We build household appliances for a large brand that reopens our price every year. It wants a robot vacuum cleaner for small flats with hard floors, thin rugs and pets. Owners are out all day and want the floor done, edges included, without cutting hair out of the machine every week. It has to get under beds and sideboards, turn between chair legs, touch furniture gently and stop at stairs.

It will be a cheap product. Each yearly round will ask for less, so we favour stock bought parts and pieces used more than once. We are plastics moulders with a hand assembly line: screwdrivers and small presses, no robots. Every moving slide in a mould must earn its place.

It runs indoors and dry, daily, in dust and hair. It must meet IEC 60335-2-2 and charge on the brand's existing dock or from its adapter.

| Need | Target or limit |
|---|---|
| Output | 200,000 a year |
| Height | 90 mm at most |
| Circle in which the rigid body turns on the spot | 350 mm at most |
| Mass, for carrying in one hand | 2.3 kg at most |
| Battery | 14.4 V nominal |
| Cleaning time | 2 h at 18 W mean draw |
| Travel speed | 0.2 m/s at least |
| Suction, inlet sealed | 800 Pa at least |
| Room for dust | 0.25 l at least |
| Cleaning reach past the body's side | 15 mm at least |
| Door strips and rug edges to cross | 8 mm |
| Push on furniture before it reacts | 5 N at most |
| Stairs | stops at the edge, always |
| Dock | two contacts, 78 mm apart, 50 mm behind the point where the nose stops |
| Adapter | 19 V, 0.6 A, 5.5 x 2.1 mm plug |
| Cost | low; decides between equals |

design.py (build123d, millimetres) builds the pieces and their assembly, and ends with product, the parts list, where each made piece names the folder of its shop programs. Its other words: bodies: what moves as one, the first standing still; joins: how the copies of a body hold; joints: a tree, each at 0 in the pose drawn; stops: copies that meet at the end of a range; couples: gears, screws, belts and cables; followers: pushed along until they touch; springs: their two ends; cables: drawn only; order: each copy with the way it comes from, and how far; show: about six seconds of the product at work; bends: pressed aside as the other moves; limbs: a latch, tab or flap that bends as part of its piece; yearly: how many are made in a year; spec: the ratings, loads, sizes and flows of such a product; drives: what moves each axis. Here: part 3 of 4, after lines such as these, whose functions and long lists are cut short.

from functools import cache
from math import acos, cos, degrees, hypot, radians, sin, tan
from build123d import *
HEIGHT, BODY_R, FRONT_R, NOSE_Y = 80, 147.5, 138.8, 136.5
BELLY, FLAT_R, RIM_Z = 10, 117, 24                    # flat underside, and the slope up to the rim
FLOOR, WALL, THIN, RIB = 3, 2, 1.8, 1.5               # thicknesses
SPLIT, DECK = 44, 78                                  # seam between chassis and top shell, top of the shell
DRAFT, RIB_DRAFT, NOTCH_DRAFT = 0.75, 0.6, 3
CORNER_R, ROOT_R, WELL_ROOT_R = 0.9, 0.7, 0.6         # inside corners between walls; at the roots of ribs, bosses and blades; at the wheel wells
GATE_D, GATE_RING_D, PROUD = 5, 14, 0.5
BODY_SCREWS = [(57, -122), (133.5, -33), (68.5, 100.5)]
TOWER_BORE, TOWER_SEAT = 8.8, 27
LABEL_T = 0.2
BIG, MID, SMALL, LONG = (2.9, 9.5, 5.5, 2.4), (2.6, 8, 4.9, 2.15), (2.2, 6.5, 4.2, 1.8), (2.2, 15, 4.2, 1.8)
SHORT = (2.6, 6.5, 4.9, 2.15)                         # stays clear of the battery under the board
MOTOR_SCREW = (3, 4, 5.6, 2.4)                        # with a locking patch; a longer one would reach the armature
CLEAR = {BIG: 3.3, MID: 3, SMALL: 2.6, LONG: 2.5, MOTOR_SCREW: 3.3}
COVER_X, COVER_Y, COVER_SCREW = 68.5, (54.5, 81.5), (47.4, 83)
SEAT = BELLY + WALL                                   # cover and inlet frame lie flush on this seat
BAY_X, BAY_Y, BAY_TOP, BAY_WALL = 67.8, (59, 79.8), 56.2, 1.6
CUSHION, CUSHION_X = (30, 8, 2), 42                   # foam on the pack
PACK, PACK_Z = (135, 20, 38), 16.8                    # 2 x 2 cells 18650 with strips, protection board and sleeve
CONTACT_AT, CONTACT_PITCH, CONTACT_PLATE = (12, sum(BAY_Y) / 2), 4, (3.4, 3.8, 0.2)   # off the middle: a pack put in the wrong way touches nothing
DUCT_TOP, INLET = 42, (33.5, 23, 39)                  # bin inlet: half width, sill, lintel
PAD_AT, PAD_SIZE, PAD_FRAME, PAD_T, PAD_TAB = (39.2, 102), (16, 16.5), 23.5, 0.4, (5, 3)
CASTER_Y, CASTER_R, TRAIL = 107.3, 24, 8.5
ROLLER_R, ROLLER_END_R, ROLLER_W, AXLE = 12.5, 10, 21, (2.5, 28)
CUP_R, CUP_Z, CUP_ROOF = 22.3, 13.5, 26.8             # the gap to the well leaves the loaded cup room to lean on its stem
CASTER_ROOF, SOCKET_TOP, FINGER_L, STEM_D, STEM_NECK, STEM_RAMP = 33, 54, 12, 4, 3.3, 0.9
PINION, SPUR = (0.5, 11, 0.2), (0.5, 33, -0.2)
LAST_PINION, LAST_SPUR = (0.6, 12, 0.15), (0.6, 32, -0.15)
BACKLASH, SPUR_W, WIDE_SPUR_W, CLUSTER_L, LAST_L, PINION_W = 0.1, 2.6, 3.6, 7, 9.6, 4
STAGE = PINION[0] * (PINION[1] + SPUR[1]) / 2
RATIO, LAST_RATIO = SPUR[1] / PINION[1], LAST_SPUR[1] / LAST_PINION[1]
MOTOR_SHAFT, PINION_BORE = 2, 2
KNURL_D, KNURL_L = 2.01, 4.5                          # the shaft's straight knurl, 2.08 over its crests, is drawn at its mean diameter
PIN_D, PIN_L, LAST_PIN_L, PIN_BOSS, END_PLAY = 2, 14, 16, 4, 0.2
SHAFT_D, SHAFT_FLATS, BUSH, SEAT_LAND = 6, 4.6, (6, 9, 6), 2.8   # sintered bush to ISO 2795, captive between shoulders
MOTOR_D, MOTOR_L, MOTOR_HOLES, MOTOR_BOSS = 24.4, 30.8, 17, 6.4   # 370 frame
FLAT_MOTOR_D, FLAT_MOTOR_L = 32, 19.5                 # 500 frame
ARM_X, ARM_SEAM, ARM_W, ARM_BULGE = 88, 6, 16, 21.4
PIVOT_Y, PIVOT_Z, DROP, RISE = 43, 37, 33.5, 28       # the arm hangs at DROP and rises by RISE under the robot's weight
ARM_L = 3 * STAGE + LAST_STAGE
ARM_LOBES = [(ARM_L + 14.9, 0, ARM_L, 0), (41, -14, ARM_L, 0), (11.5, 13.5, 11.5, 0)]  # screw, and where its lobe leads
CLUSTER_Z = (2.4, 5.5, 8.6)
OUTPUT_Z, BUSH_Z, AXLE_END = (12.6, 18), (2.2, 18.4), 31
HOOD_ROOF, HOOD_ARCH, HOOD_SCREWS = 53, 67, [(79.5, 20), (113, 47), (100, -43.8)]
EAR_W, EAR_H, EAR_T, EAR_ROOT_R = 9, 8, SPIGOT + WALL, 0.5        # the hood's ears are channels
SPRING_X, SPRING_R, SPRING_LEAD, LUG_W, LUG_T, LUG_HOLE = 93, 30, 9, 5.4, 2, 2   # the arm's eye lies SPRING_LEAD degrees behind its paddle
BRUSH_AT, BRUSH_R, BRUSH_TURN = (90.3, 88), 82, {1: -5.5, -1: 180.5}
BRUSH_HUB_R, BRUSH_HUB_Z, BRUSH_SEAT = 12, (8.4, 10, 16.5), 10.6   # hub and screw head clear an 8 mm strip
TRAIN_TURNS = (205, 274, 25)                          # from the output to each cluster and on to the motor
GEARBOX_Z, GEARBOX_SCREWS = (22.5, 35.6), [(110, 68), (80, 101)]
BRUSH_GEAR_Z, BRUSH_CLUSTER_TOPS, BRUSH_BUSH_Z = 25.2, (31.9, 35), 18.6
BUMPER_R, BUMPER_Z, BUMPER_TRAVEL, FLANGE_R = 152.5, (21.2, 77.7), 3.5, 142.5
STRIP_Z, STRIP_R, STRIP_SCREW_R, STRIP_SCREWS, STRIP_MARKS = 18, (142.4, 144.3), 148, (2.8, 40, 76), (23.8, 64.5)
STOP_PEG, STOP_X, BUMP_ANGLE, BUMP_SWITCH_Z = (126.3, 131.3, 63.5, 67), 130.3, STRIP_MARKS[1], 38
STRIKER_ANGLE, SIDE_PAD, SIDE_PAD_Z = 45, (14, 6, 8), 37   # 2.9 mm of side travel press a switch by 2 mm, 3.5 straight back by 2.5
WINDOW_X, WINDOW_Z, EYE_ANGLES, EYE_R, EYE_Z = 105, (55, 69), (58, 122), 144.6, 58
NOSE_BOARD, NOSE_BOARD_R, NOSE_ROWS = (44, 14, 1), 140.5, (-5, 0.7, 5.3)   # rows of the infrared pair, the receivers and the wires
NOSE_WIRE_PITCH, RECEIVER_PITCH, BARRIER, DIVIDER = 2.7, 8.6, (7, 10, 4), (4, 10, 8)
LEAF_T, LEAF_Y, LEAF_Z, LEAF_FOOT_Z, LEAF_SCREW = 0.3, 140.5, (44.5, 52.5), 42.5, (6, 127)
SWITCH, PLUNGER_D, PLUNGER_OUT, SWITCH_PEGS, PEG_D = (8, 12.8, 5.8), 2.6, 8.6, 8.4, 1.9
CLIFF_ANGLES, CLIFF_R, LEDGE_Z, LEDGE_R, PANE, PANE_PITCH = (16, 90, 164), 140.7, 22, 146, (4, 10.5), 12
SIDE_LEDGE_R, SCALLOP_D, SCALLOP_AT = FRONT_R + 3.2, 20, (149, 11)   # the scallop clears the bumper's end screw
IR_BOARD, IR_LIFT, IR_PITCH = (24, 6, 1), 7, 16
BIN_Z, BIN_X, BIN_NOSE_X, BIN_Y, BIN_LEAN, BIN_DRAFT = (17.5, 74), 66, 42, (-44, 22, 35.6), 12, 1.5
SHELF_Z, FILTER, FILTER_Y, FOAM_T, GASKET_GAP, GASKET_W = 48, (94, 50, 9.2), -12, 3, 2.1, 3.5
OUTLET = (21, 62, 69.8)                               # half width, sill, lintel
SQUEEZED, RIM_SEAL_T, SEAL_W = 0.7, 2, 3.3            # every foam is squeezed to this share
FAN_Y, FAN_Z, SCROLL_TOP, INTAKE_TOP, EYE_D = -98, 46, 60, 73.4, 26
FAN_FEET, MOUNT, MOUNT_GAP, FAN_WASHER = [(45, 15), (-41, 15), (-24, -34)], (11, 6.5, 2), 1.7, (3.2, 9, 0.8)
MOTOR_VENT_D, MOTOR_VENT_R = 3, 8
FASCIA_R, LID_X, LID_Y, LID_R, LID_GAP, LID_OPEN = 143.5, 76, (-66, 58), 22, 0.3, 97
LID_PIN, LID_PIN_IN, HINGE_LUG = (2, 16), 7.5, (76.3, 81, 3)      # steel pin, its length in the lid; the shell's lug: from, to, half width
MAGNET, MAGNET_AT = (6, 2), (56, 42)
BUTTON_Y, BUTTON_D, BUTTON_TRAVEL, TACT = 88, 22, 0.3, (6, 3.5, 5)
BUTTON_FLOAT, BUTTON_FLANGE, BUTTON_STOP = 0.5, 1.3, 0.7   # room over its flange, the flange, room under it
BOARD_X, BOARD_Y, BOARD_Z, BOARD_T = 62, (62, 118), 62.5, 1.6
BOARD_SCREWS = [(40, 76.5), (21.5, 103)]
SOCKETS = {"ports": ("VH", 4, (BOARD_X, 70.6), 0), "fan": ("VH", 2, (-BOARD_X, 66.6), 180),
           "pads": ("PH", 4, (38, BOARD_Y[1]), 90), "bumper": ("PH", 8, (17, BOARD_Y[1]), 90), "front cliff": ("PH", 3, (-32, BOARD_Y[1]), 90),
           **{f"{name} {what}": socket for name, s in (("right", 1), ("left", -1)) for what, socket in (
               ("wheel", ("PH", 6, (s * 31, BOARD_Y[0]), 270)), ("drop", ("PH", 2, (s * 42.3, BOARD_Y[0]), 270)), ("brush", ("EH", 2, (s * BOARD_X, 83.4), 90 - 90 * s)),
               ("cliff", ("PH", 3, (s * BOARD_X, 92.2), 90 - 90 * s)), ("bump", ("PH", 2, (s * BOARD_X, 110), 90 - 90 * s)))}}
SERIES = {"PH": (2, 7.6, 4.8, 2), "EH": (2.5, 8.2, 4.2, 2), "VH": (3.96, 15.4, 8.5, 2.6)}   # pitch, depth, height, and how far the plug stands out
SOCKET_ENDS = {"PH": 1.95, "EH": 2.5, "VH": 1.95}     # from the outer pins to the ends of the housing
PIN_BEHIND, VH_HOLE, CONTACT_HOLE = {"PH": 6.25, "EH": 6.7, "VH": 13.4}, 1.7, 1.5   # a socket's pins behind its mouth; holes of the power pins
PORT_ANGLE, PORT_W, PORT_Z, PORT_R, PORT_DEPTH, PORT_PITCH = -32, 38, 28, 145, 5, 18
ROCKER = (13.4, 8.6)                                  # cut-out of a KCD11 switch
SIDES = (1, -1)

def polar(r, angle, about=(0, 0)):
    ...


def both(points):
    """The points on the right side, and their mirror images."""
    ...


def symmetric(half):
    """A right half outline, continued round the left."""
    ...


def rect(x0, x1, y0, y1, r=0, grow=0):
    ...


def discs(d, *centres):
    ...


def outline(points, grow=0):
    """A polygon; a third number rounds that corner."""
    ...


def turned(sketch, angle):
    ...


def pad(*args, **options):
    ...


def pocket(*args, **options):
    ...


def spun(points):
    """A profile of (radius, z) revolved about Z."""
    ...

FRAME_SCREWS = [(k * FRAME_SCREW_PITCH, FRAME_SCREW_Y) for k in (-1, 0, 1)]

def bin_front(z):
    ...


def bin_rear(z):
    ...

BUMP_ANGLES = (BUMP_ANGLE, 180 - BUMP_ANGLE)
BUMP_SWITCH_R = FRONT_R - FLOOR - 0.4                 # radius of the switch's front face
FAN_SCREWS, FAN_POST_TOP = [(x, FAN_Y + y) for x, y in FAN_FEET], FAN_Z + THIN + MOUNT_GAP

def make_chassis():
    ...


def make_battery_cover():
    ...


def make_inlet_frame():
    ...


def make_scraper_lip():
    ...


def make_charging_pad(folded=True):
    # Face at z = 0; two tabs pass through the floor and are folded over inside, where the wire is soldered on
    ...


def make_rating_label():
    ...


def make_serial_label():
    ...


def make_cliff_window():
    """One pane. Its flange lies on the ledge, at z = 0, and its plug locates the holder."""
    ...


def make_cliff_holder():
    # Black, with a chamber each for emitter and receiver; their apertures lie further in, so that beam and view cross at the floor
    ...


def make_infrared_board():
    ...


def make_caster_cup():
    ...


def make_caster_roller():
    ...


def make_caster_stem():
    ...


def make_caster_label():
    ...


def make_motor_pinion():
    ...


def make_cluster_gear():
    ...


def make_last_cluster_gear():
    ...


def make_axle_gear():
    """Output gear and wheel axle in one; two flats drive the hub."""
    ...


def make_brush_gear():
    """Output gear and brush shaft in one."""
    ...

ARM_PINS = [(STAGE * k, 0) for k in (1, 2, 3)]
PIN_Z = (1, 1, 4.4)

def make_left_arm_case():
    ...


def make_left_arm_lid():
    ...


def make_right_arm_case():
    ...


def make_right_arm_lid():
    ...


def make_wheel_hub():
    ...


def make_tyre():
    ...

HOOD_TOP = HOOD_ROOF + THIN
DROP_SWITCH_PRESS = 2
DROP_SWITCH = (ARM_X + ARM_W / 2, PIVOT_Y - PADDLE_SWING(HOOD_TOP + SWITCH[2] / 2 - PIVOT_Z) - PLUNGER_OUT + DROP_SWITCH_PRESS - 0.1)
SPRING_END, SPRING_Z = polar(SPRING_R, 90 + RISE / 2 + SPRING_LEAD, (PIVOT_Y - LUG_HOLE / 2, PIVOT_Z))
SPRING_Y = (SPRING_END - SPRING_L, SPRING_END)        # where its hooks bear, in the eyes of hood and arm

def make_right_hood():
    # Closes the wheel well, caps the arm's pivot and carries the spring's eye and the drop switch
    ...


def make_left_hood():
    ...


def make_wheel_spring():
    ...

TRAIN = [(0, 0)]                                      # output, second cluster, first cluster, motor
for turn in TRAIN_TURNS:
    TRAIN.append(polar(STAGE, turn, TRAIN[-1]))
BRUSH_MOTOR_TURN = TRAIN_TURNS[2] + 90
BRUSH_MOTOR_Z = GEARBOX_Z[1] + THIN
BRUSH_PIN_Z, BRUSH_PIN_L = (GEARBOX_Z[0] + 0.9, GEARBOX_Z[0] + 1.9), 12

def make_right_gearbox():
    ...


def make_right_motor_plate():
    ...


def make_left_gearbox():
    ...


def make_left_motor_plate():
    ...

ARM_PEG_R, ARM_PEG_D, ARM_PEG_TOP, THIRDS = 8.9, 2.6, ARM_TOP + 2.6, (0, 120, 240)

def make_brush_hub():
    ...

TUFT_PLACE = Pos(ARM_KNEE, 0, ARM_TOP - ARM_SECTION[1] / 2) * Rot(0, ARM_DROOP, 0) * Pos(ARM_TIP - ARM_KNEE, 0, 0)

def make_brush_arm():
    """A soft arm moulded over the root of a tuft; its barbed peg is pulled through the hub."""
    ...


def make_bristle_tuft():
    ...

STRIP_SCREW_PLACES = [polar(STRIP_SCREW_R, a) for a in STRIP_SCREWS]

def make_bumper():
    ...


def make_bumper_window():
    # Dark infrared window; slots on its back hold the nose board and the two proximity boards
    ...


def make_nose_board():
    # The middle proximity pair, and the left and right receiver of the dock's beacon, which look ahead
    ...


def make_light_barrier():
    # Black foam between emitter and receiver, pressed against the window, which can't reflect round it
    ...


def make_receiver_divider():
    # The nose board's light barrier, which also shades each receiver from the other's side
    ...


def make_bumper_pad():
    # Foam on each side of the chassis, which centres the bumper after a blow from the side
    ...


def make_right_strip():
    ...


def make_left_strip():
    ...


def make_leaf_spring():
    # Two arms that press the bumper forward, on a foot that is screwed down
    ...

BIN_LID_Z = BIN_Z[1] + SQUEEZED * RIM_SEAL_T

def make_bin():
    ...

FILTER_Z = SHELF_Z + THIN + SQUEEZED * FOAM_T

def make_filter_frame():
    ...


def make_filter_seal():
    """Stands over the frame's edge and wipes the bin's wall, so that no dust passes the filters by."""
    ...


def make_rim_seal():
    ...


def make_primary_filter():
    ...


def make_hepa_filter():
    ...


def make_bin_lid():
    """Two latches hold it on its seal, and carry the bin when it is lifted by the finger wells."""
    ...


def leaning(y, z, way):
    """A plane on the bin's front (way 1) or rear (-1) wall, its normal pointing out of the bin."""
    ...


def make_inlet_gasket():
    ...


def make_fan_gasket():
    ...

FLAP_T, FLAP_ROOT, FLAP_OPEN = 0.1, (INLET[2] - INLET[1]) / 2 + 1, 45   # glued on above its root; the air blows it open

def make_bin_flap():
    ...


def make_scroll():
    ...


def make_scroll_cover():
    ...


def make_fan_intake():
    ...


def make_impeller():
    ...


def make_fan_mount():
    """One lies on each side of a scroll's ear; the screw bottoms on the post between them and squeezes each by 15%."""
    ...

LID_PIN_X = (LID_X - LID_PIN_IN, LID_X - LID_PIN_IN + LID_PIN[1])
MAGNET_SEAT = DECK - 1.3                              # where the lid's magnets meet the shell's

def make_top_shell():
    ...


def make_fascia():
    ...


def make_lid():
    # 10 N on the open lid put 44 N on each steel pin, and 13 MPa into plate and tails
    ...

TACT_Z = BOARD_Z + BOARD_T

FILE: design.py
def make_button():
    """Rests on the switch's plunger; its flange floats between the fascia and the shell's ledge, which takes an overload."""
    r, top, seat = BUTTON_D / 2, HEIGHT - 0.2, TACT_Z + TACT[2]
    low, high = DECK - BUTTON_FLOAT - BUTTON_FLANGE, DECK - BUTTON_FLOAT
    with BuildPart() as part:
        add(spun([(0, top - 1.6), (1, top - 1.6), (1.1, seat), (1.76, seat), (1.76, seat - 1), (2.7, seat - 1), (2.8, top - 1.6), (r - 1.5, top - 1.6),
                  (r - 1.5, low), (r + 1.5, low), (r + 1.5, high), (r, high), (r, top, 0.6), (0, top)]))
    return part.part


def socket_pins(name):
    series, ways, mouth, facing = SOCKETS[name]
    return [polar(SERIES[series][0] * (k - (ways - 1) / 2), facing + 90, polar(-PIN_BEHIND[series], facing, mouth)) for k in range(ways)]


def make_main_board():
    with BuildPart() as part:
        pad(rect(-BOARD_X, BOARD_X, *BOARD_Y, 2), 0, BOARD_T)
        power_pins = [p for name in SOCKETS if SOCKETS[name][0] == "VH" for p in socket_pins(name)]
        pocket([discs(CLEAR[MID], *both(BOARD_SCREWS)), discs(VH_HOLE, *power_pins), discs(CONTACT_HOLE, *contact_places()).moved(Pos(*CONTACT_AT))], 0, BOARD_T)
    return part.part


PORT_H = SPLIT - PORT_Z


def port_plan(w):
    flare = PORT_H * tan(radians(NOTCH_DRAFT))
    return outline(symmetric([(PORT_W / 2, -PORT_H / 2), (PORT_W / 2 + flare, PORT_H / 2)]), -w)


def make_port_panel():
    """A recess for the main switch and the DC socket; Z points out of the wall, its ears slide down behind the wall."""
    with BuildPart() as part:
        pad(port_plan(0.05), -2.8, 0, 1)
        pad(port_plan(0.05), -2.8, -PORT_DEPTH - 1.5, 1)
        pad(rect(-PORT_W / 2 - 4, PORT_W / 2 + 4, 0.05 - PORT_H / 2, PORT_H / 2 - 0.05), -4.4, -2.8)
        pocket(port_plan(1.5), 0, -PORT_DEPTH, 1, rounds=(0, ROOT_R))
        pocket([rect(-PORT_PITCH / 2 - ROCKER[0] / 2, -PORT_PITCH / 2 + ROCKER[0] / 2, -ROCKER[1] / 2, ROCKER[1] / 2), discs(8.2, (PORT_PITCH / 2 + 1, 0))], 0, -PORT_DEPTH - 2)
    return part.part


# ---------------------------------------------------------------- bought parts

def pan_screw(size, tip=True):
    d, length, head, high = size
    point = [(0.1 * d, -length), (d / 2, 0.8 * d - length)] if tip else [(0.38 * d, -length), (d / 2, 0.12 * d - length)]
    with BuildPart() as part:
        add(spun([(0, -length), *point, (d / 2, 0), (head / 2, 0), (head / 2, high, 0.45 * high), (0, high)]))
        pocket([turned(rect(-0.3 * head, 0.3 * head, -0.06 * head, 0.06 * head), a) for a in (0, 90)], high, 0.4 * high)
    return part.part


def make_frame_screw():
    d, length = SMALL[:2]
    with BuildPart() as part:
        add(spun([(0, -length), (0.1 * d, -length), (d / 2, 0.8 * d - length), (d / 2, -d / 2), (d, 0), (0, 0)]))
        pocket([turned(rect(-0.55 * d, 0.55 * d, -0.12 * d, 0.12 * d), a) for a in (0, 90)], 0, -0.4 * d)
    return part.part


def ring(bore, d, length):
    with BuildPart() as part:
        add(spun([(bore / 2, 0), (d / 2, 0), (d / 2, length), (bore / 2, length)]))
    return part.part


def dowel(d, length):
    with BuildPart() as part:
        Cylinder(d / 2, length, align=(Align.CENTER, Align.CENTER, Align.MIN))
        chamfer(part.edges().filter_by(GeomType.CIRCLE), 0.2)
    return part.part


MOTOR_TAP = 3.2


def motor_can(d, length, encoder=False, vented=False):
    """Front face at z = 0, two M3 holes on Y; the shaft points to +Z."""
    with BuildPart() as part:
        add(spun([(0, -length - 1.2), (3, -length - 1.2), (3, -length), (d / 2, -length, 0.5), (d / 2, 0, 1), (MOTOR_BOSS / 2, 0), (MOTOR_BOSS / 2, 1.5), (0, 1.5)]))
        pad([rect(x - 0.2, x + 0.2, -1, 1) for x in (-9, 9)], -length, -length - 2.4)    # terminals
        if encoder:
            pad(discs(d - 1), -length - 1.2, -length - 2.4)
            pad([rect(-2, 2, way * 7.6, way * 9.4) for way in SIDES], -length - 2, -length - 6)   # Hall sensors
        pocket(discs(MOTOR_SHAFT + 0.06), 2, -length - 3)
        pocket(discs(d - 3), -4, 3 - length)
        if vented:
            pocket(discs(MOTOR_VENT_D, *both([(MOTOR_VENT_R, 0)])), 0, -4)
            pocket(discs(MOTOR_VENT_D, (0, MOTOR_VENT_R), (0, -MOTOR_VENT_R)), 3 - length, -length)
        pocket(discs(MOTOR_SCREW[0], (0, MOTOR_HOLES / 2), (0, -MOTOR_HOLES / 2)), 0, -MOTOR_TAP)
    return part.part


def motor_rotor(d, length, shaft, encoder=False):
    """The shaft's tail shows at the back and stands on an anvil while pinion or impeller is pressed on, which spares the bearings."""
    with BuildPart() as part:
        pad(discs(MOTOR_SHAFT), shaft, -length - (5.5 if encoder else 1.2))
        pad(discs(KNURL_D), shaft, shaft - KNURL_L)
        pad(discs(d - 3.6), -4.2, 3.2 - length)
        if encoder:
            pad(discs(14), -length - 3, -length - 5.5)
    return part.part


def contact_places():
    return [(k * CONTACT_PITCH, 0) for k in (-1, 0, 1)]


def make_battery():
    (length, width, height), (along, across, proud) = PACK, CONTACT_PLATE
    with BuildPart() as part:
        pad(rect(-width / 2, width / 2, 0, height, width / 2 - 2.2), -length / 2, length / 2, plane=Plane.YZ)
        pad([rect(x - along / 2, x + along / 2, -across / 2, across / 2).moved(Pos(CONTACT_AT[0], 0)) for x, _ in contact_places()], height, height + proud)   # minus, thermistor, plus
    return part.part


def make_battery_contacts():
    """Hangs under the board, at z = 0; its three sprung pins stand as the pack presses them in, by 1 mm."""
    with BuildPart() as part:
        pad(rect(-1.5 * CONTACT_PITCH, 1.5 * CONTACT_PITCH, -2.2, 2.2, 0.5), 0, -5)
        with Locations(*contact_places()):
            add(spun([(0, -5), (0.95, -5), (0.95, PACK_Z + PACK[2] + CONTACT_PLATE[2] - BOARD_Z, 0.6), (0, PACK_Z + PACK[2] + CONTACT_PLATE[2] - BOARD_Z)]))
    return part.part


def make_battery_pad():
    with BuildPart() as part:
        pad(rect(-CUSHION[0] / 2, CUSHION[0] / 2, -CUSHION[1] / 2, CUSHION[1] / 2, 1), 0, CUSHION[2])
    return part.part


def connector(series, ways):
    """A side-entry JST socket with its keyed plug in it; the mouth is at x = 0 and faces +X."""
    pitch, depth, high, plug = SERIES[series]
    half = pitch * (ways - 1) / 2 + SOCKET_ENDS[series]
    with BuildPart() as part:
        pad(rect(-depth, 0, -half, half), 0, high)
        pocket(rect(-depth, 1.6 - depth, 0.8 - half, half - 0.8), 0, high)
        pad(rect(0, plug, 0.5 - half, half - 0.5), 0.6, high - 0.7)
        pad(rect(-2, plug, -0.6, 0.6), high - 1, high + 0.3)                             # key
    return part.part

def make_limit_switch():
    """Front face at x = 0, lying on z = 0."""
    depth, width, high = SWITCH
    with BuildPart() as part:
        pad(rect(-depth, 0, -width / 2, width / 2, 0.5), 0, high)
        pad([rect(-depth - 2.5, -depth, y - 0.5, y + 0.5) for y in (-4, 4)], high / 2 - 0.2, high / 2 + 0.2)
        pocket(discs(2, *[(-depth / 2, t * SWITCH_PEGS / 2) for t in SIDES]), 0, high)
        pocket(discs(PLUNGER_D + 0.1, (0, high / 2)), 0, 1 - depth, plane=Plane.YZ)
    return part.part


def make_switch_plunger():
    with BuildPart() as part:
        with Locations(Pos(0, 0, SWITCH[2] / 2) * Rot(0, 90, 0)):
            add(spun([(0, -3.2), (PLUNGER_D / 2, -3.2), (PLUNGER_D / 2, PLUNGER_OUT, PLUNGER_D / 2 - 0.1), (0, PLUNGER_OUT)]))
    return part.part


def make_tact_switch():
    with BuildPart() as part:
        pad(rect(0, 0, 0, 0, 0.4, TACT[0] / 2), 0, TACT[1])
        pocket(discs(3.5), TACT[1] - 1.5 - BUTTON_TRAVEL, TACT[1])
    return part.part


def make_tact_plunger():
    with BuildPart() as part:
        pad(discs(3.4), TACT[1] - 1.5, TACT[2])
    return part.part


def make_main_switch():
    w, h = ROCKER
    with BuildPart() as part:
        pad(rect(-7.5, 7.5, -5.2, 5.2, 0.6), 0, 1.5)
        pad(rect(-w / 2, w / 2, -h / 2, h / 2, 0, -0.1), 0, -10)
        pad(outline(symmetric([(w / 2 + 0.4, -1.55), (w / 2 - 0.1, -5)])), -1.5, 1.5, plane=Plane.XZ)   # clips
        pad(outline([(-5, 1), (5, 1), (5, 4.2), (0, 2.4), (-5, 2)]), -3.2, 3.2, plane=Plane.XZ)
        pad([rect(x - 0.3, x + 0.3, -1.8, 1.8) for x in (-2.5, 2.5)], -10, -15)
    return part.part


def make_dc_socket():
    with BuildPart() as part:
        add(spun([(0, -13), (3.25, -13), (3.25, -8), (4, -8), (4, 0), (5, 0), (5, 2), (2.85, 2), (2.85, -7), (1, -7), (1, 0.5), (0, 0.5)]))
    return part.part


def make_socket_nut():
    with BuildPart() as part:
        with BuildSketch():
            RegularPolygon(6.5, 6, major_radius=False)
            Circle(4, mode=Mode.SUBTRACT)
        extrude(amount=4)
    return part.part


# ---------------------------------------------------------------- places

LAY = Location((0, 0, HEIGHT), (180, 0, 0))
FLIP = Rot(180, 0, 0)
NAMES = {1: "right", -1: "left"}


def at(x, y, z, place=Location()):
    return [round(v, 3) for v in (LAY * place * Pos(x, y, z)).position]


def way(x, y, z, place=Location()):
    return [round(b - a, 3) for a, b in zip(at(0, 0, 0, place), at(x, y, z, place))]


def arm(side):
    return Plane((side * ARM_X, PIVOT_Y, PIVOT_Z), x_dir=(0, -cos(radians(DROP)), -sin(radians(DROP))), z_dir=(side, 0, 0)).location


def axle(side):
    return arm(side) * Pos(ARM_L, 0) * Rot(0, 0, 180 / LAST_SPUR[1])


def train(side, k):
    """Axis k of a brush drive: output, second cluster, first cluster, motor."""
    return side * (BRUSH_AT[0] + TRAIN[k][0]), BRUSH_AT[1] + TRAIN[k][1]


def meshed(side, k):
    """Axis k, turned so that its teeth stand in the gaps of the gear before."""
    turn = BRUSH_TURN[side]
    for bearing in TRAIN_TURNS[:k]:
        bearing = bearing if side > 0 else 180 - bearing
        turn = bearing + 180 + 180 / PINION[1] - (turn - bearing) * RATIO
    return Pos(*train(side, k)) * Rot(0, 0, turn)


def brush_motor(side):
    return Pos(*train(side, 3), BRUSH_MOTOR_Z) * Rot(0, 0, side * (BRUSH_MOTOR_TURN - 90)) * FLIP


def cliff(angle):
    return Rot(0, 0, angle) * Pos(CLIFF_R, 0, LEDGE_Z + FLOOR)


def cliff_board(angle):
    return cliff(angle) * Pos(0, 0, IR_LIFT + IR_BOARD[2]) * Rot(0, 0, 90) * FLIP


def eye_board(angle, r=EYE_R, size=IR_BOARD):
    return Rot(0, 0, angle) * Plane((r, 0, EYE_Z + size[1] / 2), x_dir=(0, 1, 0), z_dir=(1, 0, 0)).location


def side_pad(side):
    return Pos(side * SIDE_LEDGE_R, 0, SPLIT) * Rot(0, side * (90 + DRAFT), 0) * Pos(side * (SPLIT - SIDE_PAD_Z), 0, -0.03)


def bump_switch(side):
    return Rot(0, 0, BUMP_ANGLES[side < 0]) * Pos(BUMP_SWITCH_R, 0, BUMP_SWITCH_Z)


def drop_switch(side):
    return Pos(side * DROP_SWITCH[0], DROP_SWITCH[1], HOOD_TOP) * Rot(0, 0, 90)


def socket(name):
    *_, mouth, facing = SOCKETS[name]
    return Pos(*mouth, TACT_Z) * Rot(0, 0, facing)


def sockets(*kind):
    return [socket(name) for name in SOCKETS if SOCKETS[name][:2] == kind]


def middle(window):
    return (window[1] + window[2]) / 2


CASTER, FAN, NOSE = Pos(0, CASTER_Y), Pos(0, FAN_Y), eye_board(90, NOSE_BOARD_R, NOSE_BOARD)
ROLLER = CASTER * Pos(0, TRAIL, ROLLER_R) * Rot(0, 90, 0)
FAN_MOTOR = FAN * Pos(0, 0, FAN_Z) * Rot(0, 0, 90)
PORT = Rot(0, 0, PORT_ANGLE) * Plane((PORT_R, 0, PORT_Z + PORT_H / 2), x_dir=(0, 1, 0), z_dir=(1, 0, 0)).location
ROCKER_AT, SOCKET_AT = PORT * Pos(-PORT_PITCH / 2, 0, -PORT_DEPTH), PORT * Pos(PORT_PITCH / 2 + 1, 0, -PORT_DEPTH)
FLAP = leaning(bin_front(middle(INLET)) - THIN, middle(INLET), 1).location * Pos(0, 0, -FLAP_T)
WHEEL_SHAFT, BRUSH_SHAFT, FAN_SHAFT = 6.2, 6.2, 10.5  # motor shafts, from the front face

if __name__ == "__main__":
    big, mid, small, long, motor_screw = pan_screw(BIG), pan_screw(MID), pan_screw(SMALL), pan_screw(LONG), pan_screw(MOTOR_SCREW, tip=False)
    bush, magnet, pinion, cluster_gear, last_cluster, axle_gear, brush_gear = ring(*BUSH), dowel(*MAGNET), make_motor_pinion(), make_cluster_gear(), make_last_cluster_gear(), make_axle_gear(), make_brush_gear()
    wheel_motor, wheel_rotor = motor_can(MOTOR_D, MOTOR_L, encoder=True), motor_rotor(MOTOR_D, MOTOR_L, WHEEL_SHAFT, encoder=True)
    flat_motor, flat_rotor = motor_can(FLAT_MOTOR_D, FLAT_MOTOR_L), motor_rotor(FLAT_MOTOR_D, FLAT_MOTOR_L, BRUSH_SHAFT)
    pin, last_pin, brush_pin = dowel(PIN_D, PIN_L), dowel(PIN_D, LAST_PIN_L), dowel(PIN_D, BRUSH_PIN_L)
    hub, tyre, spring, brush_hub, brush_arm, tuft = make_wheel_hub(), make_tyre(), make_wheel_spring(), make_brush_hub(), make_brush_arm(), make_bristle_tuft()
    switch, plunger, infrared, cliff_window, charging_pad = make_limit_switch(), make_switch_plunger(), make_infrared_board(), make_cliff_window(), make_charging_pad()
    frame_screw, mount, fan_washer, cushion = make_frame_screw(), make_fan_mount(), ring(*FAN_WASHER), make_battery_pad()
    short, lid_pin, holder, barrier, bumper_pad = pan_screw(SHORT), dowel(*LID_PIN), make_cliff_holder(), make_light_barrier(), make_bumper_pad()
    assembly = Compound(children=[
        LAY * make_chassis(),  # Chassis-1
        LAY * make_top_shell(),  # Top shell-1
        *[LAY * Pos(*p, TOWER_SEAT) * FLIP * big for p in both(BODY_SCREWS)],  # Body screw
        LAY * make_fascia(),  # Fascia-1
        LAY * make_lid(),  # Lid-1
        *[LAY * Pos(s * LID_PIN_X[0], LID_Y[0], DECK) * Rot(0, s * 90, 0) * lid_pin for s in SIDES],  # Lid pin
        *[LAY * Pos(*p, z) * magnet for z in (MAGNET_SEAT - MAGNET[1], MAGNET_SEAT + 0.1) for p in both([MAGNET_AT])],  # Lid magnet
        LAY * Pos(0, BUTTON_Y) * make_button(),  # Button-1
        LAY * make_battery_cover(),  # Battery cover-1
        *[LAY * Pos(*p, SEAT - 0.1) * FLIP * small for p in both([COVER_SCREW])],  # Cover screw
        LAY * Pos(0, sum(BAY_Y) / 2, PACK_Z) * make_battery(),  # Battery-1
        *[LAY * Pos(s * CUSHION_X, sum(BAY_Y) / 2, PACK_Z + PACK[2]) * cushion for s in SIDES],  # Battery pad
        LAY * make_inlet_frame(),  # Inlet frame-1
        LAY * make_scraper_lip(),  # Scraper lip-1
        *[LAY * Pos(*p, BELLY) * FLIP * frame_screw for p in FRAME_SCREWS],  # Frame screw
        *[LAY * Pos(*p, BELLY - PROUD - PAD_T) * charging_pad for p in both([PAD_AT])],  # Charging pad
        LAY * Pos(0, 0, BELLY + 0.4 - LABEL_T) * make_rating_label(),  # Rating label-1
        LAY * Pos(0, 0, BELLY - LABEL_T) * make_serial_label(),  # Serial label-1
        *[LAY * cliff(a) * Pos(0, t * PANE_PITCH / 2) * cliff_window for a in CLIFF_ANGLES for t in SIDES],  # Cliff window
        *[LAY * cliff(a) * holder for a in CLIFF_ANGLES],  # Cliff sensor holder
        *[LAY * place * infrared for place in [*map(cliff_board, CLIFF_ANGLES), *map(eye_board, EYE_ANGLES)]],  # Infrared sensor board
        *[LAY * eye_board(a) * Pos(0, 0, IR_BOARD[2]) * barrier for a in EYE_ANGLES],  # Light barrier
        LAY * NOSE * make_nose_board(),  # Nose board-1
        LAY * NOSE * Pos(0, (DIVIDER[1] - NOSE_BOARD[1]) / 2 + 0.5, NOSE_BOARD[2]) * make_receiver_divider(),  # Receiver divider-1
        LAY * CASTER * make_caster_cup(),  # Caster cup-1
        LAY * CASTER * make_caster_stem(),  # Caster stem-1
        LAY * CASTER * Pos(0, 0, CUP_Z - LABEL_T) * make_caster_label(),  # Caster label-1
        LAY * ROLLER * make_caster_roller(),  # Caster roller-1
        LAY * ROLLER * Pos(0, 0, -AXLE[1] / 2) * dowel(*AXLE),  # Caster pin-1
        LAY * arm(1) * make_right_arm_case(),  # Right arm case-1
        LAY * arm(-1) * make_left_arm_case(),  # Left arm case-1
        LAY * arm(1) * make_right_arm_lid(),  # Right arm lid-1
        LAY * arm(-1) * make_left_arm_lid(),  # Left arm lid-1
        *[LAY * arm(s) * Pos(x, -s * y, ARM_W) * long for s in SIDES for x, y, *_ in ARM_LOBES],  # Arm screw
        *[LAY * arm(s) * wheel_motor for s in SIDES],  # Wheel motor
        *[LAY * arm(s) * wheel_rotor for s in SIDES],  # Wheel motor rotor
        *[LAY * place * Pos(0, t * MOTOR_HOLES / 2, THIN) * motor_screw for place in [*map(arm, SIDES), *map(brush_motor, SIDES), FAN_MOTOR] for t in SIDES],  # Motor screw
        *[LAY * place * pinion for place in [*[arm(s) * Pos(0, 0, WHEEL_SHAFT - PINION_W - 0.2) for s in SIDES], *[meshed(s, 3) * Pos(0, 0, BRUSH_MOTOR_Z - BRUSH_SHAFT + 0.2) for s in SIDES]]],  # Motor pinion
        *[LAY * place * cluster_gear for place in [*[arm(s) * Pos(*ARM_PINS[k], CLUSTER_Z[k]) for s in SIDES for k in (0, 1)], *[meshed(s, k) * Pos(0, 0, BRUSH_CLUSTER_TOPS[k - 1]) * FLIP for s in SIDES for k in (2, 1)]]],  # Cluster gear
        *[LAY * arm(s) * Pos(*ARM_PINS[2], CLUSTER_Z[2]) * last_cluster for s in SIDES],  # Last cluster gear
        *[LAY * axle(s) * axle_gear for s in SIDES],  # Axle gear
        *[LAY * arm(s) * Pos(*ARM_PINS[k], PIN_Z[k]) * pin for s in SIDES for k in (0, 1)],  # Gear pin
        *[LAY * arm(s) * Pos(*ARM_PINS[2], PIN_Z[2]) * last_pin for s in SIDES],  # Last gear pin
        *[LAY * place * bush for place in [*[axle(s) * Pos(0, 0, z) for s in SIDES for z in BUSH_Z], *[Pos(*train(s, 0), BRUSH_BUSH_Z) for s in SIDES]]],  # Bush
        *[LAY * axle(s) * hub for s in SIDES],  # Wheel hub
        *[LAY * axle(s) * tyre for s in SIDES],  # Tyre
        *[LAY * axle(s) * Pos(0, 0, AXLE_END + WALL) * mid for s in SIDES],  # Hub screw
        LAY * make_right_hood(),  # Right wheel hood-1
        LAY * make_left_hood(),  # Left wheel hood-1
        *[LAY * Pos(*p, PIVOT_Z + EAR_T) * mid for p in both(HOOD_SCREWS)],  # Hood screw
        *[LAY * Pos(s * SPRING_X, SPRING_Y[0], SPRING_Z) * Rot(-90, 0, 0) * spring for s in SIDES],  # Wheel spring
        *[LAY * place * switch for place in [*map(drop_switch, SIDES), *map(bump_switch, SIDES)]],  # Limit switch
        *[LAY * place * plunger for place in [*[drop_switch(s) * Pos(-DROP_SWITCH_PRESS, 0) for s in SIDES], *map(bump_switch, SIDES)]],  # Switch plunger
        LAY * Pos(*train(1, 0)) * make_right_gearbox(),  # Right brush gearbox-1
        LAY * Pos(*train(-1, 0)) * make_left_gearbox(),  # Left brush gearbox-1
        LAY * Pos(*train(1, 0)) * make_right_motor_plate(),  # Right motor plate-1
        LAY * Pos(*train(-1, 0)) * make_left_motor_plate(),  # Left motor plate-1
        *[LAY * Pos(*p, BRUSH_MOTOR_Z) * big for p in both(GEARBOX_SCREWS)],  # Gearbox screw
        *[LAY * brush_motor(s) * flat_motor for s in SIDES],  # Brush motor
        *[LAY * brush_motor(s) * flat_rotor for s in SIDES],  # Brush motor rotor
        *[LAY * Pos(*train(s, k), BRUSH_PIN_Z[k - 1]) * brush_pin for s in SIDES for k in (2, 1)],  # Brush gear pin
        *[LAY * meshed(s, 0) * brush_gear for s in SIDES],  # Brush gear
        *[LAY * meshed(s, 0) * brush_hub for s in SIDES],  # Brush hub
        *[LAY * meshed(s, 0) * Rot(0, 0, a) * brush_arm for s in SIDES for a in THIRDS],  # Brush arm
        *[LAY * meshed(s, 0) * Rot(0, 0, a) * TUFT_PLACE * tuft for s in SIDES for a in THIRDS],  # Bristle tuft
        *[LAY * meshed(s, 0) * Pos(0, 0, BRUSH_SEAT) * FLIP * mid for s in SIDES],  # Brush screw
        LAY * make_bumper(),  # Bumper-1
        LAY * make_bumper_window(),  # Bumper window-1
        LAY * make_right_strip(),  # Right bumper strip-1
        LAY * make_left_strip(),  # Left bumper strip-1
        *[LAY * Pos(*p, STRIP_Z + 1.9) * FLIP * small for p in both(STRIP_SCREW_PLACES)],  # Strip screw
        LAY * make_leaf_spring(),  # Bumper leaf spring-1
        *[LAY * side_pad(s) * bumper_pad for s in SIDES],  # Bumper pad
        *[LAY * Pos(*p, LEAF_FOOT_Z + LEAF_T) * small for p in both([LEAF_SCREW])],  # Leaf screw
        LAY * make_bin(),  # Dust bin-1
        LAY * make_bin_lid(),  # Bin lid-1
        LAY * FLAP * make_bin_flap(),  # Bin flap-1
        LAY * Pos(0, 0, BIN_LID_Z - RIM_SEAL_T) * make_rim_seal(),  # Bin lid seal-1
        LAY * make_filter_frame(),  # Filter frame-1
        LAY * Pos(0, 0, SHELF_Z + THIN) * make_filter_seal(),  # Filter frame seal-1
        LAY * Pos(0, 0, SHELF_Z + THIN) * make_primary_filter(),  # Primary filter-1
        LAY * Pos(0, 0, FILTER_Z) * make_hepa_filter(),  # HEPA filter-1
        LAY * leaning(bin_front(middle(INLET)) + GASKET_GAP, middle(INLET), 1).location * Pos(0, 0, -FOAM_T) * make_inlet_gasket(),  # Inlet gasket-1
        LAY * leaning(bin_rear(middle(OUTLET)) - GASKET_GAP, middle(OUTLET), -1).location * Pos(0, 0, -FOAM_T) * make_fan_gasket(),  # Fan gasket-1
        LAY * FAN * make_scroll(),  # Fan scroll-1
        LAY * FAN * make_scroll_cover(),  # Scroll cover-1
        LAY * FAN * make_fan_intake(),  # Fan intake-1
        LAY * FAN * make_impeller(),  # Impeller-1
        LAY * FAN_MOTOR * motor_can(MOTOR_D, MOTOR_L, vented=True),  # Fan motor-1
        LAY * FAN_MOTOR * motor_rotor(MOTOR_D, MOTOR_L, FAN_SHAFT),  # Fan motor rotor-1
        *[LAY * Pos(*p, z) * mount for z in (FAN_Z - MOUNT_GAP, FAN_POST_TOP - MOUNT[2]) for p in FAN_SCREWS],  # Fan mount
        *[LAY * Pos(*p, FAN_POST_TOP) * fan_washer for p in FAN_SCREWS],  # Fan washer
        *[LAY * Pos(*p, FAN_POST_TOP + FAN_WASHER[2]) * big for p in FAN_SCREWS],  # Fan screw
        LAY * Pos(0, 0, BOARD_Z) * make_main_board(),  # Main board-1
        *[LAY * Pos(*p, TACT_Z) * short for p in both(BOARD_SCREWS)],  # Board screw
        LAY * Pos(0, BUTTON_Y, TACT_Z) * make_tact_switch(),  # Tact switch-1
        LAY * Pos(0, BUTTON_Y, TACT_Z) * make_tact_plunger(),  # Tact plunger-1
        *[LAY * place * shape for shape in [connector("EH", 2)] for place in sockets("EH", 2)],  # Connector EH2
        *[LAY * place * shape for shape in [connector("PH", 2)] for place in sockets("PH", 2)],  # Connector PH2
        *[LAY * place * shape for shape in [connector("PH", 3)] for place in sockets("PH", 3)],  # Connector PH3
        *[LAY * place * shape for shape in [connector("PH", 4)] for place in sockets("PH", 4)],  # Connector PH4
        *[LAY * place * shape for shape in [connector("PH", 6)] for place in sockets("PH", 6)],  # Connector PH6
        *[LAY * place * shape for shape in [connector("PH", 8)] for place in sockets("PH", 8)],  # Connector PH8
        *[LAY * place * shape for shape in [connector("VH", 2)] for place in sockets("VH", 2)],  # Connector VH2
        *[LAY * place * shape for shape in [connector("VH", 4)] for place in sockets("VH", 4)],  # Connector VH4
        LAY * Pos(*CONTACT_AT, BOARD_Z) * make_battery_contacts(),  # Battery contacts-1
        LAY * PORT * make_port_panel(),  # Port panel-1
        LAY * ROCKER_AT * make_main_switch(),  # Main switch-1
        LAY * SOCKET_AT * make_dc_socket(),  # DC socket-1
        LAY * SOCKET_AT * Pos(0, 0, -5.5) * make_socket_nut(),  # Socket nut-1
    ])


# ---------------------------------------------------------------- the product

def made(folder, material="ABS", finish="#1b1e26 plastic", **more):
    return {"folder": folder, "material": material, "finish": finish, **more}


def copies(name, *numbers):
    return [f"{name}-{n}" for n in numbers]


def each(name, count):
    return copies(name, *range(1, count + 1))


def tapping(size):
    return {"bought": f"TAPPING {size[0]}x{size[1]}"}


def motor(name, grams, fixed=True):
    holes = [{"male": False, "d": 3, "pitch": 0.5, "from": [0, t * MOTOR_HOLES / 2, 0], "to": [0, t * MOTOR_HOLES / 2, -MOTOR_TAP]} for t in SIDES]
    return {"bought": name, "material": "steel", "finish": "zinc steel", "grams": grams, **({"threads": holes} if fixed else {})}


def put(names, start, travel=90, **more):
    return {"put": [names] if isinstance(names, str) else names, "from": start, "travel": travel, **more}


def hinge(name, on, place, axis, moves=None, **more):
    return {"name": name, "type": "hinge", "on": on, "moves": moves or name, "at": place, "axis": axis, **more}


def slide(name, on, place, axis, reach, **more):
    return {"name": name, "type": "slide", "on": on, "moves": name, "at": place, "axis": axis, "range": reach, **more}


WHEEL_MOTOR = "brushed DC motor RF-370, 12 V 2 W 5600 rpm, with knurled shaft, suppression capacitors and Hall encoder"
BRUSH_MOTOR = "brushed DC motor RF-500TB, 12 V 1 W 4400 rpm, with knurled shaft and suppression capacitors"
FAN_MOTOR_NAME = "brushed DC motor RS-370, 14.4 V 12 W 13000 rpm, with knurled shaft and suppression capacitors"
LIMIT_SWITCH, TACT_SWITCH = "plunger detector switch 30 V 0.1 A, trips at 0.8 mm of its 3.8 mm stroke", "tact switch 6 x 6 x 5, 12 V 50 mA"
GLOSS, ACETAL, GEAR_WHITE, SMOKE = "#0e0f14 plastic", "acetal (POM)", "#ece8dc plastic", "#3a3d44 plastic"
UP, DOWN, AHEAD = way(0, 0, 1), way(0, 0, -1), way(0, 1, 0)

pieces = {
    "Chassis": made("chassis"), "Top shell": made("top_shell"), "Fascia": made("fascia", finish=GLOSS), "Lid": made("lid", finish=GLOSS),
    "Button": made("button", "PC", "#d8dde2 plastic"), "Battery cover": made("battery_cover"), "Inlet frame": made("inlet_frame", finish=GLOSS),
    "Scraper lip": made("scraper_lip", "TPE", "#26282e rubber"), "Charging pad": made("charging_pad", "brass C260", "nickel", set=True),
    "Rating label": made("rating_label", "PET", "#26364e plastic"), "Serial label": made("serial_label", "PET", "white plastic"),
    "Caster label": made("caster_label", "PET", "white plastic"), "Cliff window": made("cliff_window", "PC", "clear"),
    "Infrared sensor board": made("infrared_board", "FR4", "black"), "Main board": made("main_board", "FR4", "green"), "Nose board": made("nose_board", "FR4", "black"),
    "Cliff sensor holder": made("cliff_holder"), "Light barrier": made("light_barrier", "foam", "black foam"),
    "Receiver divider": made("receiver_divider", "foam", "black foam"), "Bumper pad": made("bumper_pad", "foam", "black foam"),
    "Caster cup": made("caster_cup", "PA6", GLOSS), "Battery pad": made("battery_pad", "foam", "black foam"), "Caster roller": made("caster_roller"), "Caster stem": made("caster_stem", "cold-heading steel C10C", "zinc steel"),
    **{f"{side} {name}": made(f"{side.lower()}_{folder}", finish=finish) for side in ("Right", "Left") for name, folder, finish in (
        ("arm case", "arm_case", GLOSS), ("arm lid", "arm_lid", GLOSS), ("wheel hood", "hood", SMOKE), ("brush gearbox", "gearbox", SMOKE),
        ("motor plate", "motor_plate", SMOKE), ("bumper strip", "strip", "#1b1e26 plastic"))},
    "Motor pinion": made("motor_pinion", "brass C360", "brass"), "Cluster gear": made("cluster_gear", ACETAL, GEAR_WHITE),
    "Last cluster gear": made("last_cluster_gear", ACETAL, GEAR_WHITE), "Axle gear": made("axle_gear", ACETAL, GEAR_WHITE), "Brush gear": made("brush_gear", ACETAL, GEAR_WHITE),
    "Wheel hub": made("wheel_hub"), "Tyre": made("tyre", "TPE", "#5c5e68 rubber"), "Wheel spring": made("wheel_spring", "spring steel", "steel"),
    "Brush hub": made("brush_hub"), "Brush arm": made("brush_arm", "TPE", "#22242b rubber"),
    "Bumper": made("bumper"), "Bumper window": made("bumper_window", "PC", "#160b12 plastic"),
    "Bumper leaf spring": made("leaf_spring", "stainless spring steel 301", "stainless steel", flexible=True),
    "Dust bin": made("bin", finish="clear"), "Bin lid": made("bin_lid", finish="clear"), "Bin flap": made("bin_flap", "PET", "clear", flexible=True),
    "Filter frame": made("filter_frame", finish="#8a8f98 plastic"), "Primary filter": made("primary_filter", "foam", "black foam"),
    "Inlet gasket": made("inlet_gasket", "foam", "dark grey foam"), "Fan gasket": made("fan_gasket", "foam", "dark grey foam"),
    "Bin lid seal": made("rim_seal", "foam", "dark grey foam"), "Filter frame seal": made("filter_seal", "foam", "dark grey foam"),
    "Fan scroll": made("scroll", finish=SMOKE), "Scroll cover": made("scroll_cover", finish=SMOKE), "Fan intake": made("fan_intake", finish=SMOKE),
    "Impeller": made("impeller", finish="#8a8f98 plastic"), "Fan mount": made("fan_mount", "rubber", "black rubber"), "Port panel": made("port_panel"),
    **{name: tapping(BIG) for name in ("Body screw", "Gearbox screw", "Fan screw")},
    **{name: tapping(MID) for name in ("Hub screw", "Hood screw", "Brush screw")}, "Board screw": tapping(SHORT),
    **{name: tapping(SMALL) for name in ("Cover screw", "Strip screw", "Leaf screw")},
    "Arm screw": tapping(LONG), "Motor screw": {"bought": "ISO7045 M3x4"}, "Lid pin": {"bought": f"ISO2338 {LID_PIN[0]}x{LID_PIN[1]}"},
    "Fan washer": {"bought": "large washer DIN 9021, 3.2 x 9 x 0.8", "material": "steel", "finish": "zinc steel", "grams": 0.35},
    "Frame screw": {"bought": "countersunk tapping screw ISO 7050 ST2.2 x 6.5", "material": "steel", "finish": "blackened steel", "grams": 0.2,
                    "threads": [{"male": True, "d": SMALL[0], "pitch": -0.8, "from": [0, 0, -SMALL[0] / 2], "to": [0, 0, -SMALL[1]]}]},
    "Gear pin": {"bought": f"ISO2338 {PIN_D}x{PIN_L}"}, "Last gear pin": {"bought": f"ISO2338 {PIN_D}x{LAST_PIN_L}"},
    "Brush gear pin": {"bought": f"ISO2338 {PIN_D}x{BRUSH_PIN_L}"}, "Caster pin": {"bought": f"ISO2338 {AXLE[0]}x{AXLE[1]}"},
    "Bush": {"bought": "sintered bronze bush ISO 2795, 6 x 9 x 6", "material": "sintered bronze", "finish": "bronze", "grams": 1.4},
    "Lid magnet": {"bought": f"MAGNET {MAGNET[0]}x{MAGNET[1]}"},
    "Wheel motor": motor(WHEEL_MOTOR, 38), "Wheel motor rotor": motor(WHEEL_MOTOR, 17, False),
    "Brush motor": motor(BRUSH_MOTOR, 31), "Brush motor rotor": motor(BRUSH_MOTOR, 14, False),
    "Fan motor": motor(FAN_MOTOR_NAME, 42), "Fan motor rotor": motor(FAN_MOTOR_NAME, 18, False),
    "Battery": {"bought": "lithium-ion battery pack 4S1P 18650, 14.4 V 3.2 Ah, with protection board, thermistor and three contact plates", "finish": "#2468c8 plastic", "grams": 210},
    "Battery contacts": {"bought": "spring-pin battery connector, 3 pins at 4 mm pitch, 1.5 mm stroke, 9 A", "finish": "black plastic", "grams": 1.2},
    "Bristle tuft": {"bought": "nylon bristle tuft, 0.2 mm filaments, 61 long", "material": "PA6", "finish": "#121318 plastic", "grams": 0.3, "flexible": True},
    "HEPA filter": {"bought": "pleated HEPA filter 94 x 50 x 9", "material": "filter paper", "finish": "white paper", "grams": 9},
    "Limit switch": {"bought": LIMIT_SWITCH, "finish": "black plastic", "grams": 0.8}, "Switch plunger": {"bought": LIMIT_SWITCH, "finish": "black plastic", "grams": 0.1},
    "Tact switch": {"bought": TACT_SWITCH, "finish": "steel", "grams": 0.2}, "Tact plunger": {"bought": TACT_SWITCH, "finish": "black plastic", "grams": 0.05},
    "Main switch": {"bought": "rocker switch KCD11, 10 x 15, 6 A at 125 V", "finish": "black plastic", "grams": 2},
    "Connector EH2": {"bought": "JST EH side-entry socket S2B-EH with keyed plug EHR-2, 3 A", "finish": "#f0ead8 plastic", "grams": 0.4},
    **{f"Connector PH{ways}": {"bought": f"JST PH side-entry socket S{ways}B-PH-K with keyed plug PHR-{ways}, 2 A", "finish": "#f0ead8 plastic", "grams": 0.15 * ways} for ways in (2, 3, 4, 6, 8)},
    **{f"Connector VH{ways}": {"bought": f"JST VH side-entry socket S{ways}P-VH with keyed plug VHR-{ways}N, 10 A", "finish": "#f0ead8 plastic", "grams": 0.8 * ways} for ways in (2, 4)},
    "DC socket": {"bought": "JACK 5.5x2.1"}, "Socket nut": {"bought": "ISO4035 M8x1"},
}
CONNECTORS = [copy for series, ways in sorted({kind[:2] for kind in SOCKETS.values()}) for copy in each(f"Connector {series}{ways}", len(sockets(series, ways)))]
bodies = {"body": ["Chassis-1"],
          "bumper": ["Bumper-1", "Bumper window-1", "Right bumper strip-1", "Left bumper strip-1", *each("Strip screw", 6), *copies("Infrared sensor board", 4, 5),
                     *each("Light barrier", 2), "Nose board-1", "Receiver divider-1"],
          "caster swivel": ["Caster cup-1", "Caster pin-1", "Caster label-1"], "caster roller": ["Caster roller-1"],
          "fan": ["Fan motor rotor-1", "Impeller-1"], "lid": ["Lid-1", *each("Lid pin", 2), *copies("Lid magnet", 3, 4)], "button": ["Button-1", "Tact plunger-1"],
          "bin": ["Dust bin-1", "Bin lid-1", "Bin lid seal-1", "Bin flap-1", "Filter frame-1", "Filter frame seal-1", "Primary filter-1", "HEPA filter-1"]}

# Fascia, labels, flap and foams are self-adhesive; the layer of adhesive is left out
# The scroll's three pieces are welded by ultrasound; their energy directors are left out
# Each connector is a soldered socket with its plug, which pulls out, drawn as one piece
joins = [["Fascia-1", "Top shell-1", "glue"], ["Rating label-1", "Chassis-1", "glue"], ["Serial label-1", "Chassis-1", "glue"], ["Caster label-1", "Caster cup-1", "glue"],
         *[[m, "Top shell-1", "glue"] for m in copies("Lid magnet", 1, 2)], *[[m, "Lid-1", "glue"] for m in copies("Lid magnet", 3, 4)],
         *[[p, "Chassis-1", "stake"] for p in each("Charging pad", 2)], *[[c, "Main board-1", "solder"] for c in [*CONNECTORS, "Battery contacts-1"]], *[[p, "Battery-1", "glue"] for p in each("Battery pad", 2)],
         *[[w, "Chassis-1", "glue"] for w in [*each("Cliff window", 6), *each("Cliff sensor holder", 3), *each("Bumper pad", 2)]],
         *[[f"Infrared sensor board-{n}", f"Cliff sensor holder-{n}" if n < 4 else "Bumper window-1", "glue"] for n in range(1, 6)],
         *[[f"Light barrier-{n}", f"Infrared sensor board-{n + 3}", "glue"] for n in (1, 2)], ["Nose board-1", "Bumper window-1", "glue"], ["Receiver divider-1", "Nose board-1", "glue"],
         ["Caster stem-1", "Chassis-1", "snap"], ["Caster pin-1", "Caster cup-1", "snap"], ["Bumper window-1", "Bumper-1", "glue"],
         ["Bin lid-1", "Dust bin-1", "snap"], ["Bin lid seal-1", "Bin lid-1", "glue"], ["Filter frame seal-1", "Filter frame-1", "glue"],
         ["Bin flap-1", "Dust bin-1", "glue"], ["Inlet gasket-1", "Chassis-1", "glue"], ["Fan gasket-1", "Fan intake-1", "glue"],
         ["Scroll cover-1", "Fan scroll-1", "weld"], ["Fan intake-1", "Scroll cover-1", "weld"], ["Impeller-1", "Fan motor rotor-1", "press"],
         ["Tact switch-1", "Main board-1", "solder"], ["Main switch-1", "Port panel-1", "snap"]]
# Struck on one side, the bumper also shifts against a foam pad and rocks about the other side's peg; only its straight travel is a joint
joints = [slide("bumper", "body", at(0, BUMPER_R, SPLIT), way(0, -1, 0), [0, BUMPER_TRAVEL]),
          hinge("caster swivel", "body", at(0, CASTER_Y, CASTER_ROOF), UP), hinge("caster roller", "caster swivel", at(0, 0, 0, ROLLER), way(-1, 0, 0)),
          hinge("fan", "body", at(0, FAN_Y, FAN_Z), DOWN),
          hinge("lid", "body", at(0, LID_Y[0], DECK), way(1, 0, 0), range=[0, LID_OPEN], lifted=True, holds_by=["Lid magnet-3", "Lid magnet-1"]),
          slide("bin", "body", at(0, 0, BIN_Z[0]), UP, [0, 70], comes_out=True, lifted=True, after={"lid": LID_OPEN}, holds_by=["Lid-1", "Bin lid-1"]),
          slide("button", "body", at(0, BUTTON_Y, DECK), DOWN, [0, BUTTON_TRAVEL])]
stops = [{"joint": "bumper", "at": end, "between": ["Right bumper strip-1", "Chassis-1"]} for end in (0, BUMPER_TRAVEL)]
stops += [{"joint": "lid", "at": 0, "between": ["Lid-1", "Top shell-1"]}, {"joint": "lid", "at": LID_OPEN, "between": ["Lid-1", "Top shell-1"]}]
couples, followers, springs, wheel_steps, brush_steps, last_steps = [], [], [], [], [], []
# Wheels: 5600 rpm / 72 = 78 rpm, 0.26 m/s; 2.5 mN m x 72 x 0.7, and 7.3 mN m at the current limit, twice what the tyre grips.
# Brushes: 4400 rpm / 27 = 163 rpm; 1.6 mN m x 27 x 0.75.
# Fan: 38 m/s at the impeller's rim gives about 950 Pa sealed; the controller ramps it up, and cuts it when its shunt shows a jam.
# At these peaks the acetal teeth bear 40 MPa at most, with the whole load on one tip, against 65 MPa at yield.
drives = [{"joint": "fan", "by": ["Fan motor-1", "Fan motor rotor-1"], "rated": 0.006, "peak": 0.03, "speed": 78000}]

for n, s in enumerate(SIDES, 1):
    side, out = NAMES[s], way(s, 0, 0)
    case, lid, hood, gearbox, plate = [f"{side.title()} {p}-1" for p in ("arm case", "arm lid", "wheel hood", "brush gearbox", "motor plate")]
    pair = lambda name, first=0: copies(name, first + 2 * n - 1, first + 2 * n)
    trio = lambda name: copies(name, 3 * n - 2, 3 * n - 1, 3 * n)

    # Wheel module
    shafts = [(f"{side} wheel motor", 0, f"Motor pinion-{n}"), *[(f"{side} wheel gear {k + 1}", STAGE * (k + 1), gear_copy) for k, gear_copy in enumerate([*pair("Cluster gear"), f"Last cluster gear-{n}"])],
              (f"{side} wheel", ARM_L, f"Axle gear-{n}")]
    bodies[f"{side} arm"] = [case, lid, f"Wheel motor-{n}", *pair("Motor screw"), *trio("Arm screw"), *pair("Gear pin"), f"Last gear pin-{n}", *pair("Bush")]
    bodies.update({name: [gear_copy] for name, _, gear_copy in shafts})
    bodies[f"{side} wheel motor"] += [f"Wheel motor rotor-{n}"]
    bodies[f"{side} wheel"] += [f"Wheel hub-{n}", f"Tyre-{n}", f"Hub screw-{n}"]
    joints.append(hinge(f"{side} suspension", "body", at(0, 0, 0, arm(s)), way(-1, 0, 0), f"{side} arm", range=[0, RISE]))
    joints += [hinge(name, f"{side} arm", at(along, 0, ARM_SEAM, arm(s)), way(-1, 0, 0)) for name, along, _ in shafts]
    couples += [{"follows": a[0], "drive": b[0], "ratio": -ratio, "between": [a[2], b[2]]} for a, b, ratio in reversed([*zip(shafts, shafts[1:], (RATIO, RATIO, RATIO, LAST_RATIO))])]
    stops += [{"joint": f"{side} suspension", "at": end, "between": [case, hood]} for end in (0, RISE)]
    springs.append({"copy": f"Wheel spring-{n}", "from": ["body", at(s * SPRING_X, SPRING_Y[0], SPRING_Z)], "to": [f"{side} arm", at(s * SPRING_X, SPRING_Y[1], SPRING_Z)]})
    drives.append({"joint": f"{side} wheel", "by": [f"Wheel motor-{n}", f"Wheel motor rotor-{n}"], "rated": 0.12, "peak": 0.36, "speed": 467})
    joins += [[f"Motor pinion-{n}", f"Wheel motor rotor-{n}", "press"], [f"Tyre-{n}", f"Wheel hub-{n}", "snap"], [pair("Bush")[0], case, "press"], [pair("Bush")[1], lid, "press"]]
    wheel_steps += [
        {"group": f"{side} arm lid", "steps": [{"put": [lid]}, put(pair("Bush")[1], out, 10)]},
        {"group": f"{side} wheel", "steps": [{"put": [f"Wheel hub-{n}"]}, put(f"Tyre-{n}", way(-s, 0, 0), 25)]},
        {"group": f"{side} arm", "steps": [
            {"put": [case]}, put([f"Wheel motor-{n}", f"Wheel motor rotor-{n}"], way(-s, 0, 0), 25), put(pair("Motor screw"), out, 20), put(f"Motor pinion-{n}", out, 15),
            put([*pair("Gear pin"), f"Last gear pin-{n}", pair("Bush")[0]], out, 20), *[put(gear_copy, out, 25) for _, _, gear_copy in shafts[1:]],
            put(f"@{side} arm lid", out, 30), put(trio("Arm screw"), out, 25), put(f"@{side} wheel", out, 25), put(f"Hub screw-{n}", out, 15)]},
        {"group": f"{side} hood", "steps": [{"put": [hood]}, put([f"Limit switch-{n}", f"Switch plunger-{n}"], UP, 20)]},
        put(f"@{side} arm", UP), {"put": [f"@{side} hood"], "path": [way(0, -17 * tan(radians(RISE / 2)), 17), way(0, 0, 50)]}, put(trio("Hood screw"), UP),
        put(f"Wheel spring-{n}", UP, 30)]

    # Switches
    bodies[f"{side} drop switch"], bodies[f"{side} bumper switch"] = [f"Switch plunger-{n}"], [f"Switch plunger-{n + 2}"]
    joints += [slide(f"{side} drop switch", "body", at(0, 0, SWITCH[2] / 2, drop_switch(s)), way(-1, 0, 0, drop_switch(s)), [-DROP_SWITCH_PRESS, 3.8 - DROP_SWITCH_PRESS]),
               slide(f"{side} bumper switch", "body", at(0, 0, SWITCH[2] / 2, bump_switch(s)), way(-1, 0, 0, bump_switch(s)), [0, 3.8])]
    followers += [{"joint": f"{side} drop switch", "between": [f"Switch plunger-{n}", lid], "toward": -1},
                  {"joint": f"{side} bumper switch", "between": [f"Switch plunger-{n + 2}", f"{side.title()} bumper strip-1"], "toward": -1}]

    # Side brush
    shafts = [(f"{side} brush", f"Brush gear-{n}"), (f"{side} brush gear 2", pair("Cluster gear", 4)[1]), (f"{side} brush gear 1", pair("Cluster gear", 4)[0]), (f"{side} brush motor", f"Motor pinion-{n + 2}")]
    bodies.update({name: [gear_copy] for name, gear_copy in shafts})
    bodies[f"{side} brush"] += [f"Brush hub-{n}", f"Brush screw-{n}", *trio("Brush arm"), *trio("Bristle tuft")]
    bodies[f"{side} brush motor"] += [f"Brush motor rotor-{n}"]
    joints += [hinge(name, "body", at(*train(s, k), BRUSH_GEAR_Z), way(0, 0, s)) for k, (name, _) in enumerate(shafts)]
    couples += [{"follows": b[0], "drive": a[0], "ratio": -RATIO, "between": [b[1], a[1]]} for a, b in zip(shafts, shafts[1:])]
    drives.append({"joint": f"{side} brush", "by": [f"Brush motor-{n}", f"Brush motor rotor-{n}"], "rated": 0.032, "peak": 0.15, "speed": 978})
    joins += [[f"Motor pinion-{n + 2}", f"Brush motor rotor-{n}", "press"], [f"Bush-{n + 4}", gearbox, "press"],
              *[[a, t, "overmould"] for a, t in zip(trio("Brush arm"), trio("Bristle tuft"))], *[[a, f"Brush hub-{n}", "snap"] for a in trio("Brush arm")]]
    brush_steps += [
        {"group": f"{side} brush motor", "steps": [{"put": [plate]}, put([f"Brush motor-{n}", f"Brush motor rotor-{n}"], UP, 15), put(pair("Motor screw", 4), DOWN, 15), put(f"Motor pinion-{n + 2}", DOWN, 15)]},
        put(gearbox, UP), put([f"Bush-{n + 4}", *pair("Brush gear pin")], UP, 50), *[put(gear_copy, UP, 50) for _, gear_copy in shafts[:3]],
        put(f"@{side} brush motor", UP, 50), put(pair("Gearbox screw"), UP, 50)]
    last_steps += [*[{"group": a, "steps": [{"put": [t]}, put(a, way(-1, 0, 0, meshed(s, 0) * Rot(0, 0, turn) * TUFT_PLACE), 10)]} for a, t, turn in zip(trio("Brush arm"), trio("Bristle tuft"), THIRDS)],
                   {"group": f"{side} brush", "steps": [{"put": [f"Brush hub-{n}"]}, *[put(f"@{a}", DOWN, 15) for a in trio("Brush arm")]]},
                   put(f"@{side} brush", DOWN, 40), put(f"Brush screw-{n}", DOWN, 20)]

order = [
    {"put": ["Chassis-1"]}, put(each("Charging pad", 2), DOWN, 20), put(each("Cliff window", 6), UP, 40), put(each("Cliff sensor holder", 3), UP, 40),
    put(copies("Infrared sensor board", 1, 2, 3), UP, 40), *[put(f"Bumper pad-{n}", way(s, 0, 0), 15) for n, s in enumerate(SIDES, 1)],
    {"group": "ports", "steps": [{"put": ["Port panel-1"]}, put(["Main switch-1", "DC socket-1"], way(0, 0, 1, PORT), 25), put("Socket nut-1", way(0, 0, -1, PORT), 15)]},
    put("@ports", UP, 30), *wheel_steps, *brush_steps,
    {"group": "fan", "steps": [{"put": ["Fan scroll-1"]}, put(["Fan motor-1", "Fan motor rotor-1"], DOWN, 25), put(copies("Motor screw", 9, 10), UP, 25), put("Impeller-1", UP, 20),
                               put("Scroll cover-1", UP, 15), put("Fan intake-1", UP, 20), put("Fan gasket-1", AHEAD, 15)]},
    put(each("Fan mount", 3), UP, 40), put("@fan", UP), put(copies("Fan mount", 4, 5, 6), UP, 30), put(each("Fan washer", 3), UP, 30), put(each("Fan screw", 3), UP, 50),
    put("Inlet gasket-1", way(0, -1, 0.2), 30),
    put(["Limit switch-3", "Switch plunger-3"], UP, 30), put(["Limit switch-4", "Switch plunger-4"], UP, 30), put("Bumper leaf spring-1", UP, 30), put(each("Leaf screw", 2), UP, 40),
    {"group": "main board", "steps": [{"put": ["Main board-1"]}, put(["Tact switch-1", "Tact plunger-1"], UP, 10), put(CONNECTORS, UP, 12), put("Battery contacts-1", DOWN, 10)]},
    put("@main board", UP, 30), put(each("Board screw", 4), UP, 20),
    put("Top shell-1", UP), put(each("Body screw", 6), DOWN, 40), put(copies("Lid magnet", 1, 2), UP, 10), put("Button-1", UP, 20),
    {"group": "bin", "steps": [{"put": ["Dust bin-1"]}, {"put": ["Bin flap-1"], "path": [way(0, -10, 0), way(0, 0, 60)]},
                               {"group": "filter frame", "steps": [{"put": ["Filter frame-1"]}, put("Filter frame seal-1", UP, 20)]}, put("@filter frame", UP, 40),
                               put("Primary filter-1", UP, 40), put("HEPA filter-1", UP, 40),
                               {"group": "bin lid", "steps": [{"put": ["Bin lid-1"]}, put("Bin lid seal-1", DOWN, 25)]}, put("@bin lid", UP, 30)]},
    put("@bin", UP), {"group": "lid", "steps": [{"put": ["Lid-1"]}, put(copies("Lid magnet", 3, 4), DOWN, 10)]}, put("@lid", UP, 15),
